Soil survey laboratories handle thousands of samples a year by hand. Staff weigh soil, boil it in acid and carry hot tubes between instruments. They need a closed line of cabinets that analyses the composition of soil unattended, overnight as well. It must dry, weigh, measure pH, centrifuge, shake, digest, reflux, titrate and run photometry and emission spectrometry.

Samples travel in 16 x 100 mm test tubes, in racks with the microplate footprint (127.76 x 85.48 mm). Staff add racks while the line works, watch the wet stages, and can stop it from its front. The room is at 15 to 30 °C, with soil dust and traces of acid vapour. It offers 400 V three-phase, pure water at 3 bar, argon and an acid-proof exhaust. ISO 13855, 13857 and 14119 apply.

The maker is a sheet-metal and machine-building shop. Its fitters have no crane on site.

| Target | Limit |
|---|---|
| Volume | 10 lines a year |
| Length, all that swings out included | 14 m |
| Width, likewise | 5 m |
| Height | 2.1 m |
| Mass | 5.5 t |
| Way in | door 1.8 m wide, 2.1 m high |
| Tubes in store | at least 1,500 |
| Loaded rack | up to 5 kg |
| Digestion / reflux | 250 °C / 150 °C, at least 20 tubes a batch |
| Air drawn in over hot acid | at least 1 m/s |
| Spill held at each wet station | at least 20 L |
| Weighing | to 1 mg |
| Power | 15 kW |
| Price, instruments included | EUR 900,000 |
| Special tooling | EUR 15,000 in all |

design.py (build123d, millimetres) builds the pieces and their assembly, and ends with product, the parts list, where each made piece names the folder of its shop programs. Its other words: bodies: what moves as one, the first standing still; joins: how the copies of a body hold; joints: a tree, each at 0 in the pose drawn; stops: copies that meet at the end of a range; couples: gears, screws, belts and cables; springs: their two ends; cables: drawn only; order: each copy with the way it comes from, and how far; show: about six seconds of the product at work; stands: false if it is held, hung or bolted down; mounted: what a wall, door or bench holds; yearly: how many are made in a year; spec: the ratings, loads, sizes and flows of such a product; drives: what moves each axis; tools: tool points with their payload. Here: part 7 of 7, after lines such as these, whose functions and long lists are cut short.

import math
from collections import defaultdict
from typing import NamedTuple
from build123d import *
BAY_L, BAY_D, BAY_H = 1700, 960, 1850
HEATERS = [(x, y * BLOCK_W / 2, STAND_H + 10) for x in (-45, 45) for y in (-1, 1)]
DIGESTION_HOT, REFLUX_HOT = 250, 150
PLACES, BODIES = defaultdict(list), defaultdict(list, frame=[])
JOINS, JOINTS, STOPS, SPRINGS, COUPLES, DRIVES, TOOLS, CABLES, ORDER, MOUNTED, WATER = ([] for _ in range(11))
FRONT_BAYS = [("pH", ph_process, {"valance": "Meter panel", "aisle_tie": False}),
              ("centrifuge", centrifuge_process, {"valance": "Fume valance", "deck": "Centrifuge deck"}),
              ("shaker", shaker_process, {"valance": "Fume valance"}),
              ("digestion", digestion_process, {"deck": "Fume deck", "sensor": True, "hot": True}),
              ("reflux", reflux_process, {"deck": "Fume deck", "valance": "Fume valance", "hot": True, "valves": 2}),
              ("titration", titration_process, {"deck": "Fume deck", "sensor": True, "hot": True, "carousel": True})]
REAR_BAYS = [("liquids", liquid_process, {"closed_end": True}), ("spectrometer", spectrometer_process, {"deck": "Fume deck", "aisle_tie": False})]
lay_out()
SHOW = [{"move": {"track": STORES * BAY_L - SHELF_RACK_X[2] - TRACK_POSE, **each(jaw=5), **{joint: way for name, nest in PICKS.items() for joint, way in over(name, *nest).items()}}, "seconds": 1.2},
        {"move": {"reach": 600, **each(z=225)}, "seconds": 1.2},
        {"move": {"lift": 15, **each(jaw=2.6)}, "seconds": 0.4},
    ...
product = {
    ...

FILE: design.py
    "joints": JOINTS,
    "stops": STOPS,
    "springs": SPRINGS,
    "couples": COUPLES,
    "drives": DRIVES,
    "tools": TOOLS,
    # Supply rails, in each station's control box and on the aisle robot's carriage:
    #   400 V three-phase with neutral: from the building (fused 32 A) to the main switch, which cuts the whole line and takes a padlock; then the 16 mm trunk under the cabinets (5 x 6 mm2),
    #     and a 10 mm branch (5 x 2.5 mm2) to each station's disconnect, which is switched, reset and locked by its handle with the lid on.
    #   230 V, 25 A, through the safety relay's contactor to the branch breakers, which share it out at 10 A on cores of 1 mm2 or more: the gantry's drive (3 x 1.6 A, 4.8 A peak); shaker, homogeniser
    #     or centrifuge; the heaters behind their temperature controller and thermal cut-out; and the aisle robot's drives (2.8 A, 8.5 A peak).
    #     One 6 or 7 mm hybrid cable feeds each motor, reads its encoder and works its brake; on a gantry it brings back the module's limit switches too.
    #   230 V, 10 A, from the disconnect's fuse, so that it outlasts a stop: exhaust fan, power supply, and the closed instruments in which nothing moves.
    #   24 V, 10 A, from the power supply: computer, safety relay, temperature controller and IO board (2 A fuse). The computer's leads to monitors, pH meters, balance, reader and sensors carry their supply with their data.
    #   24 V, 6 A, through the contactor's fourth pole and a branch breaker: the stepper drive of carousel and doser, and the dosing pump; and on the IO board the gripper's motor and brake, the capper's solenoid and the rinse valve.
    #   The aisle robot hangs on the weighing station's branch breakers (10 A for its 1200 W, and 6 A at 24 V), by a 9 mm cable of 5 x 1.5 mm2 in the track's drag chain;
    #     a second (2 x 1.5 mm2 and a screened quad) brings the steady 24 V and the bus for its drives, board and camera.
    #   The temperature controller reads a Pt100 in each block and cup heater, is set and logged by the computer over RS-485, and shuts its limit contact to the safety relay while all of them are under 50 C.
    #   Commands (grey cables): EtherCAT from the computer through the gantry's drive to the stepper drive, and a data lead to each instrument and pump; the stations' computers share the bus in the 6 mm trunk.
    #   IO board: J1 both 24 V rails, J2 RS-485 to the computer, J3 gripper motor (0.75 A limit) with its encoder and brake, J4 capper's solenoid, two water valves, three lamps and one enable
    #     (the heaters', the doser's vibrator, or on the carriage the drives'), J5 fourteen inputs: the robot's eight limit switches, three buttons, the waste can's level switch and the tray's leak sensor.
    #   Safety (yellow cables): the six stop buttons open the stop loop in the 6 mm trunk through all safety relays. The drives ramp down in 0.15 s, the contactor drops at 0.2 s, spring brakes set,
    #     and the unbraked motors are shorted. The light curtain stops the weighing station and the aisle robot in the same way, and leaves the bays at work.
    #   A spring keeps a window locked, in a power cut too; it is freed once the contactors of its bay and of the aisle robot have dropped, and the limit contact reports the block cool.
    #     If a lock opens unasked, the stop loop opens. The centrifuge runs only with its hatch shut.
    #   Earth (green wires) goes from each disconnect to studs in the welded frame, the deck and each heated block, and from the drag chain to the carriage plate; each motor's cable has an earth core.
    #     The rinse valve opens for 20 s a rinse at 0.1 L/min, and the reflux bay's cooling valve while its block is hot. On the board the leak sensor gates both and the level switch the first, past the processor;
    #     a broken lead or a power cut shuts them too, and a stop shuts the rinse valve.
    # Cables and tubes are tied to the frame every 200, and run in drag chains where they move; ties and chains are not drawn
    # The mast's six are robot cables for 180 degrees of torsion a metre. They have no tie between their two glands, which are tightened with the turn in the middle of its range; their twist is not drawn
    "cables": CABLES,
    "order": ORDER,
    "show": SHOW,
    "spec": {"size": [None, None, BAY_H], "grams": 5_000_000, "volts": 400, "watts": 15_000,  # mass and power are estimates
             "hot": {f"Cartridge heater-{k + 1}": DIGESTION_HOT if k < len(HEATERS) else REFLUX_HOT for k in range(len(PLACES["Cartridge heater"]))}
             | {f"{heater}-{k + 1}": 120 for heater in ("PTC heater", "Cup heater") for k in range(len(PLACES[heater]))},
             "flows": [{"of": "water", "bar": 3, "in": inlet, "out": outlet, "bore": 6} for inlet, outlet in zip(WATER[::2], WATER[1::2])]},
    # Only the track is anchored: the cabinets stand on their own feet, bolted to each other
    **({"stands": False, "mounted": MOUNTED} if MOUNTED else {}),
}
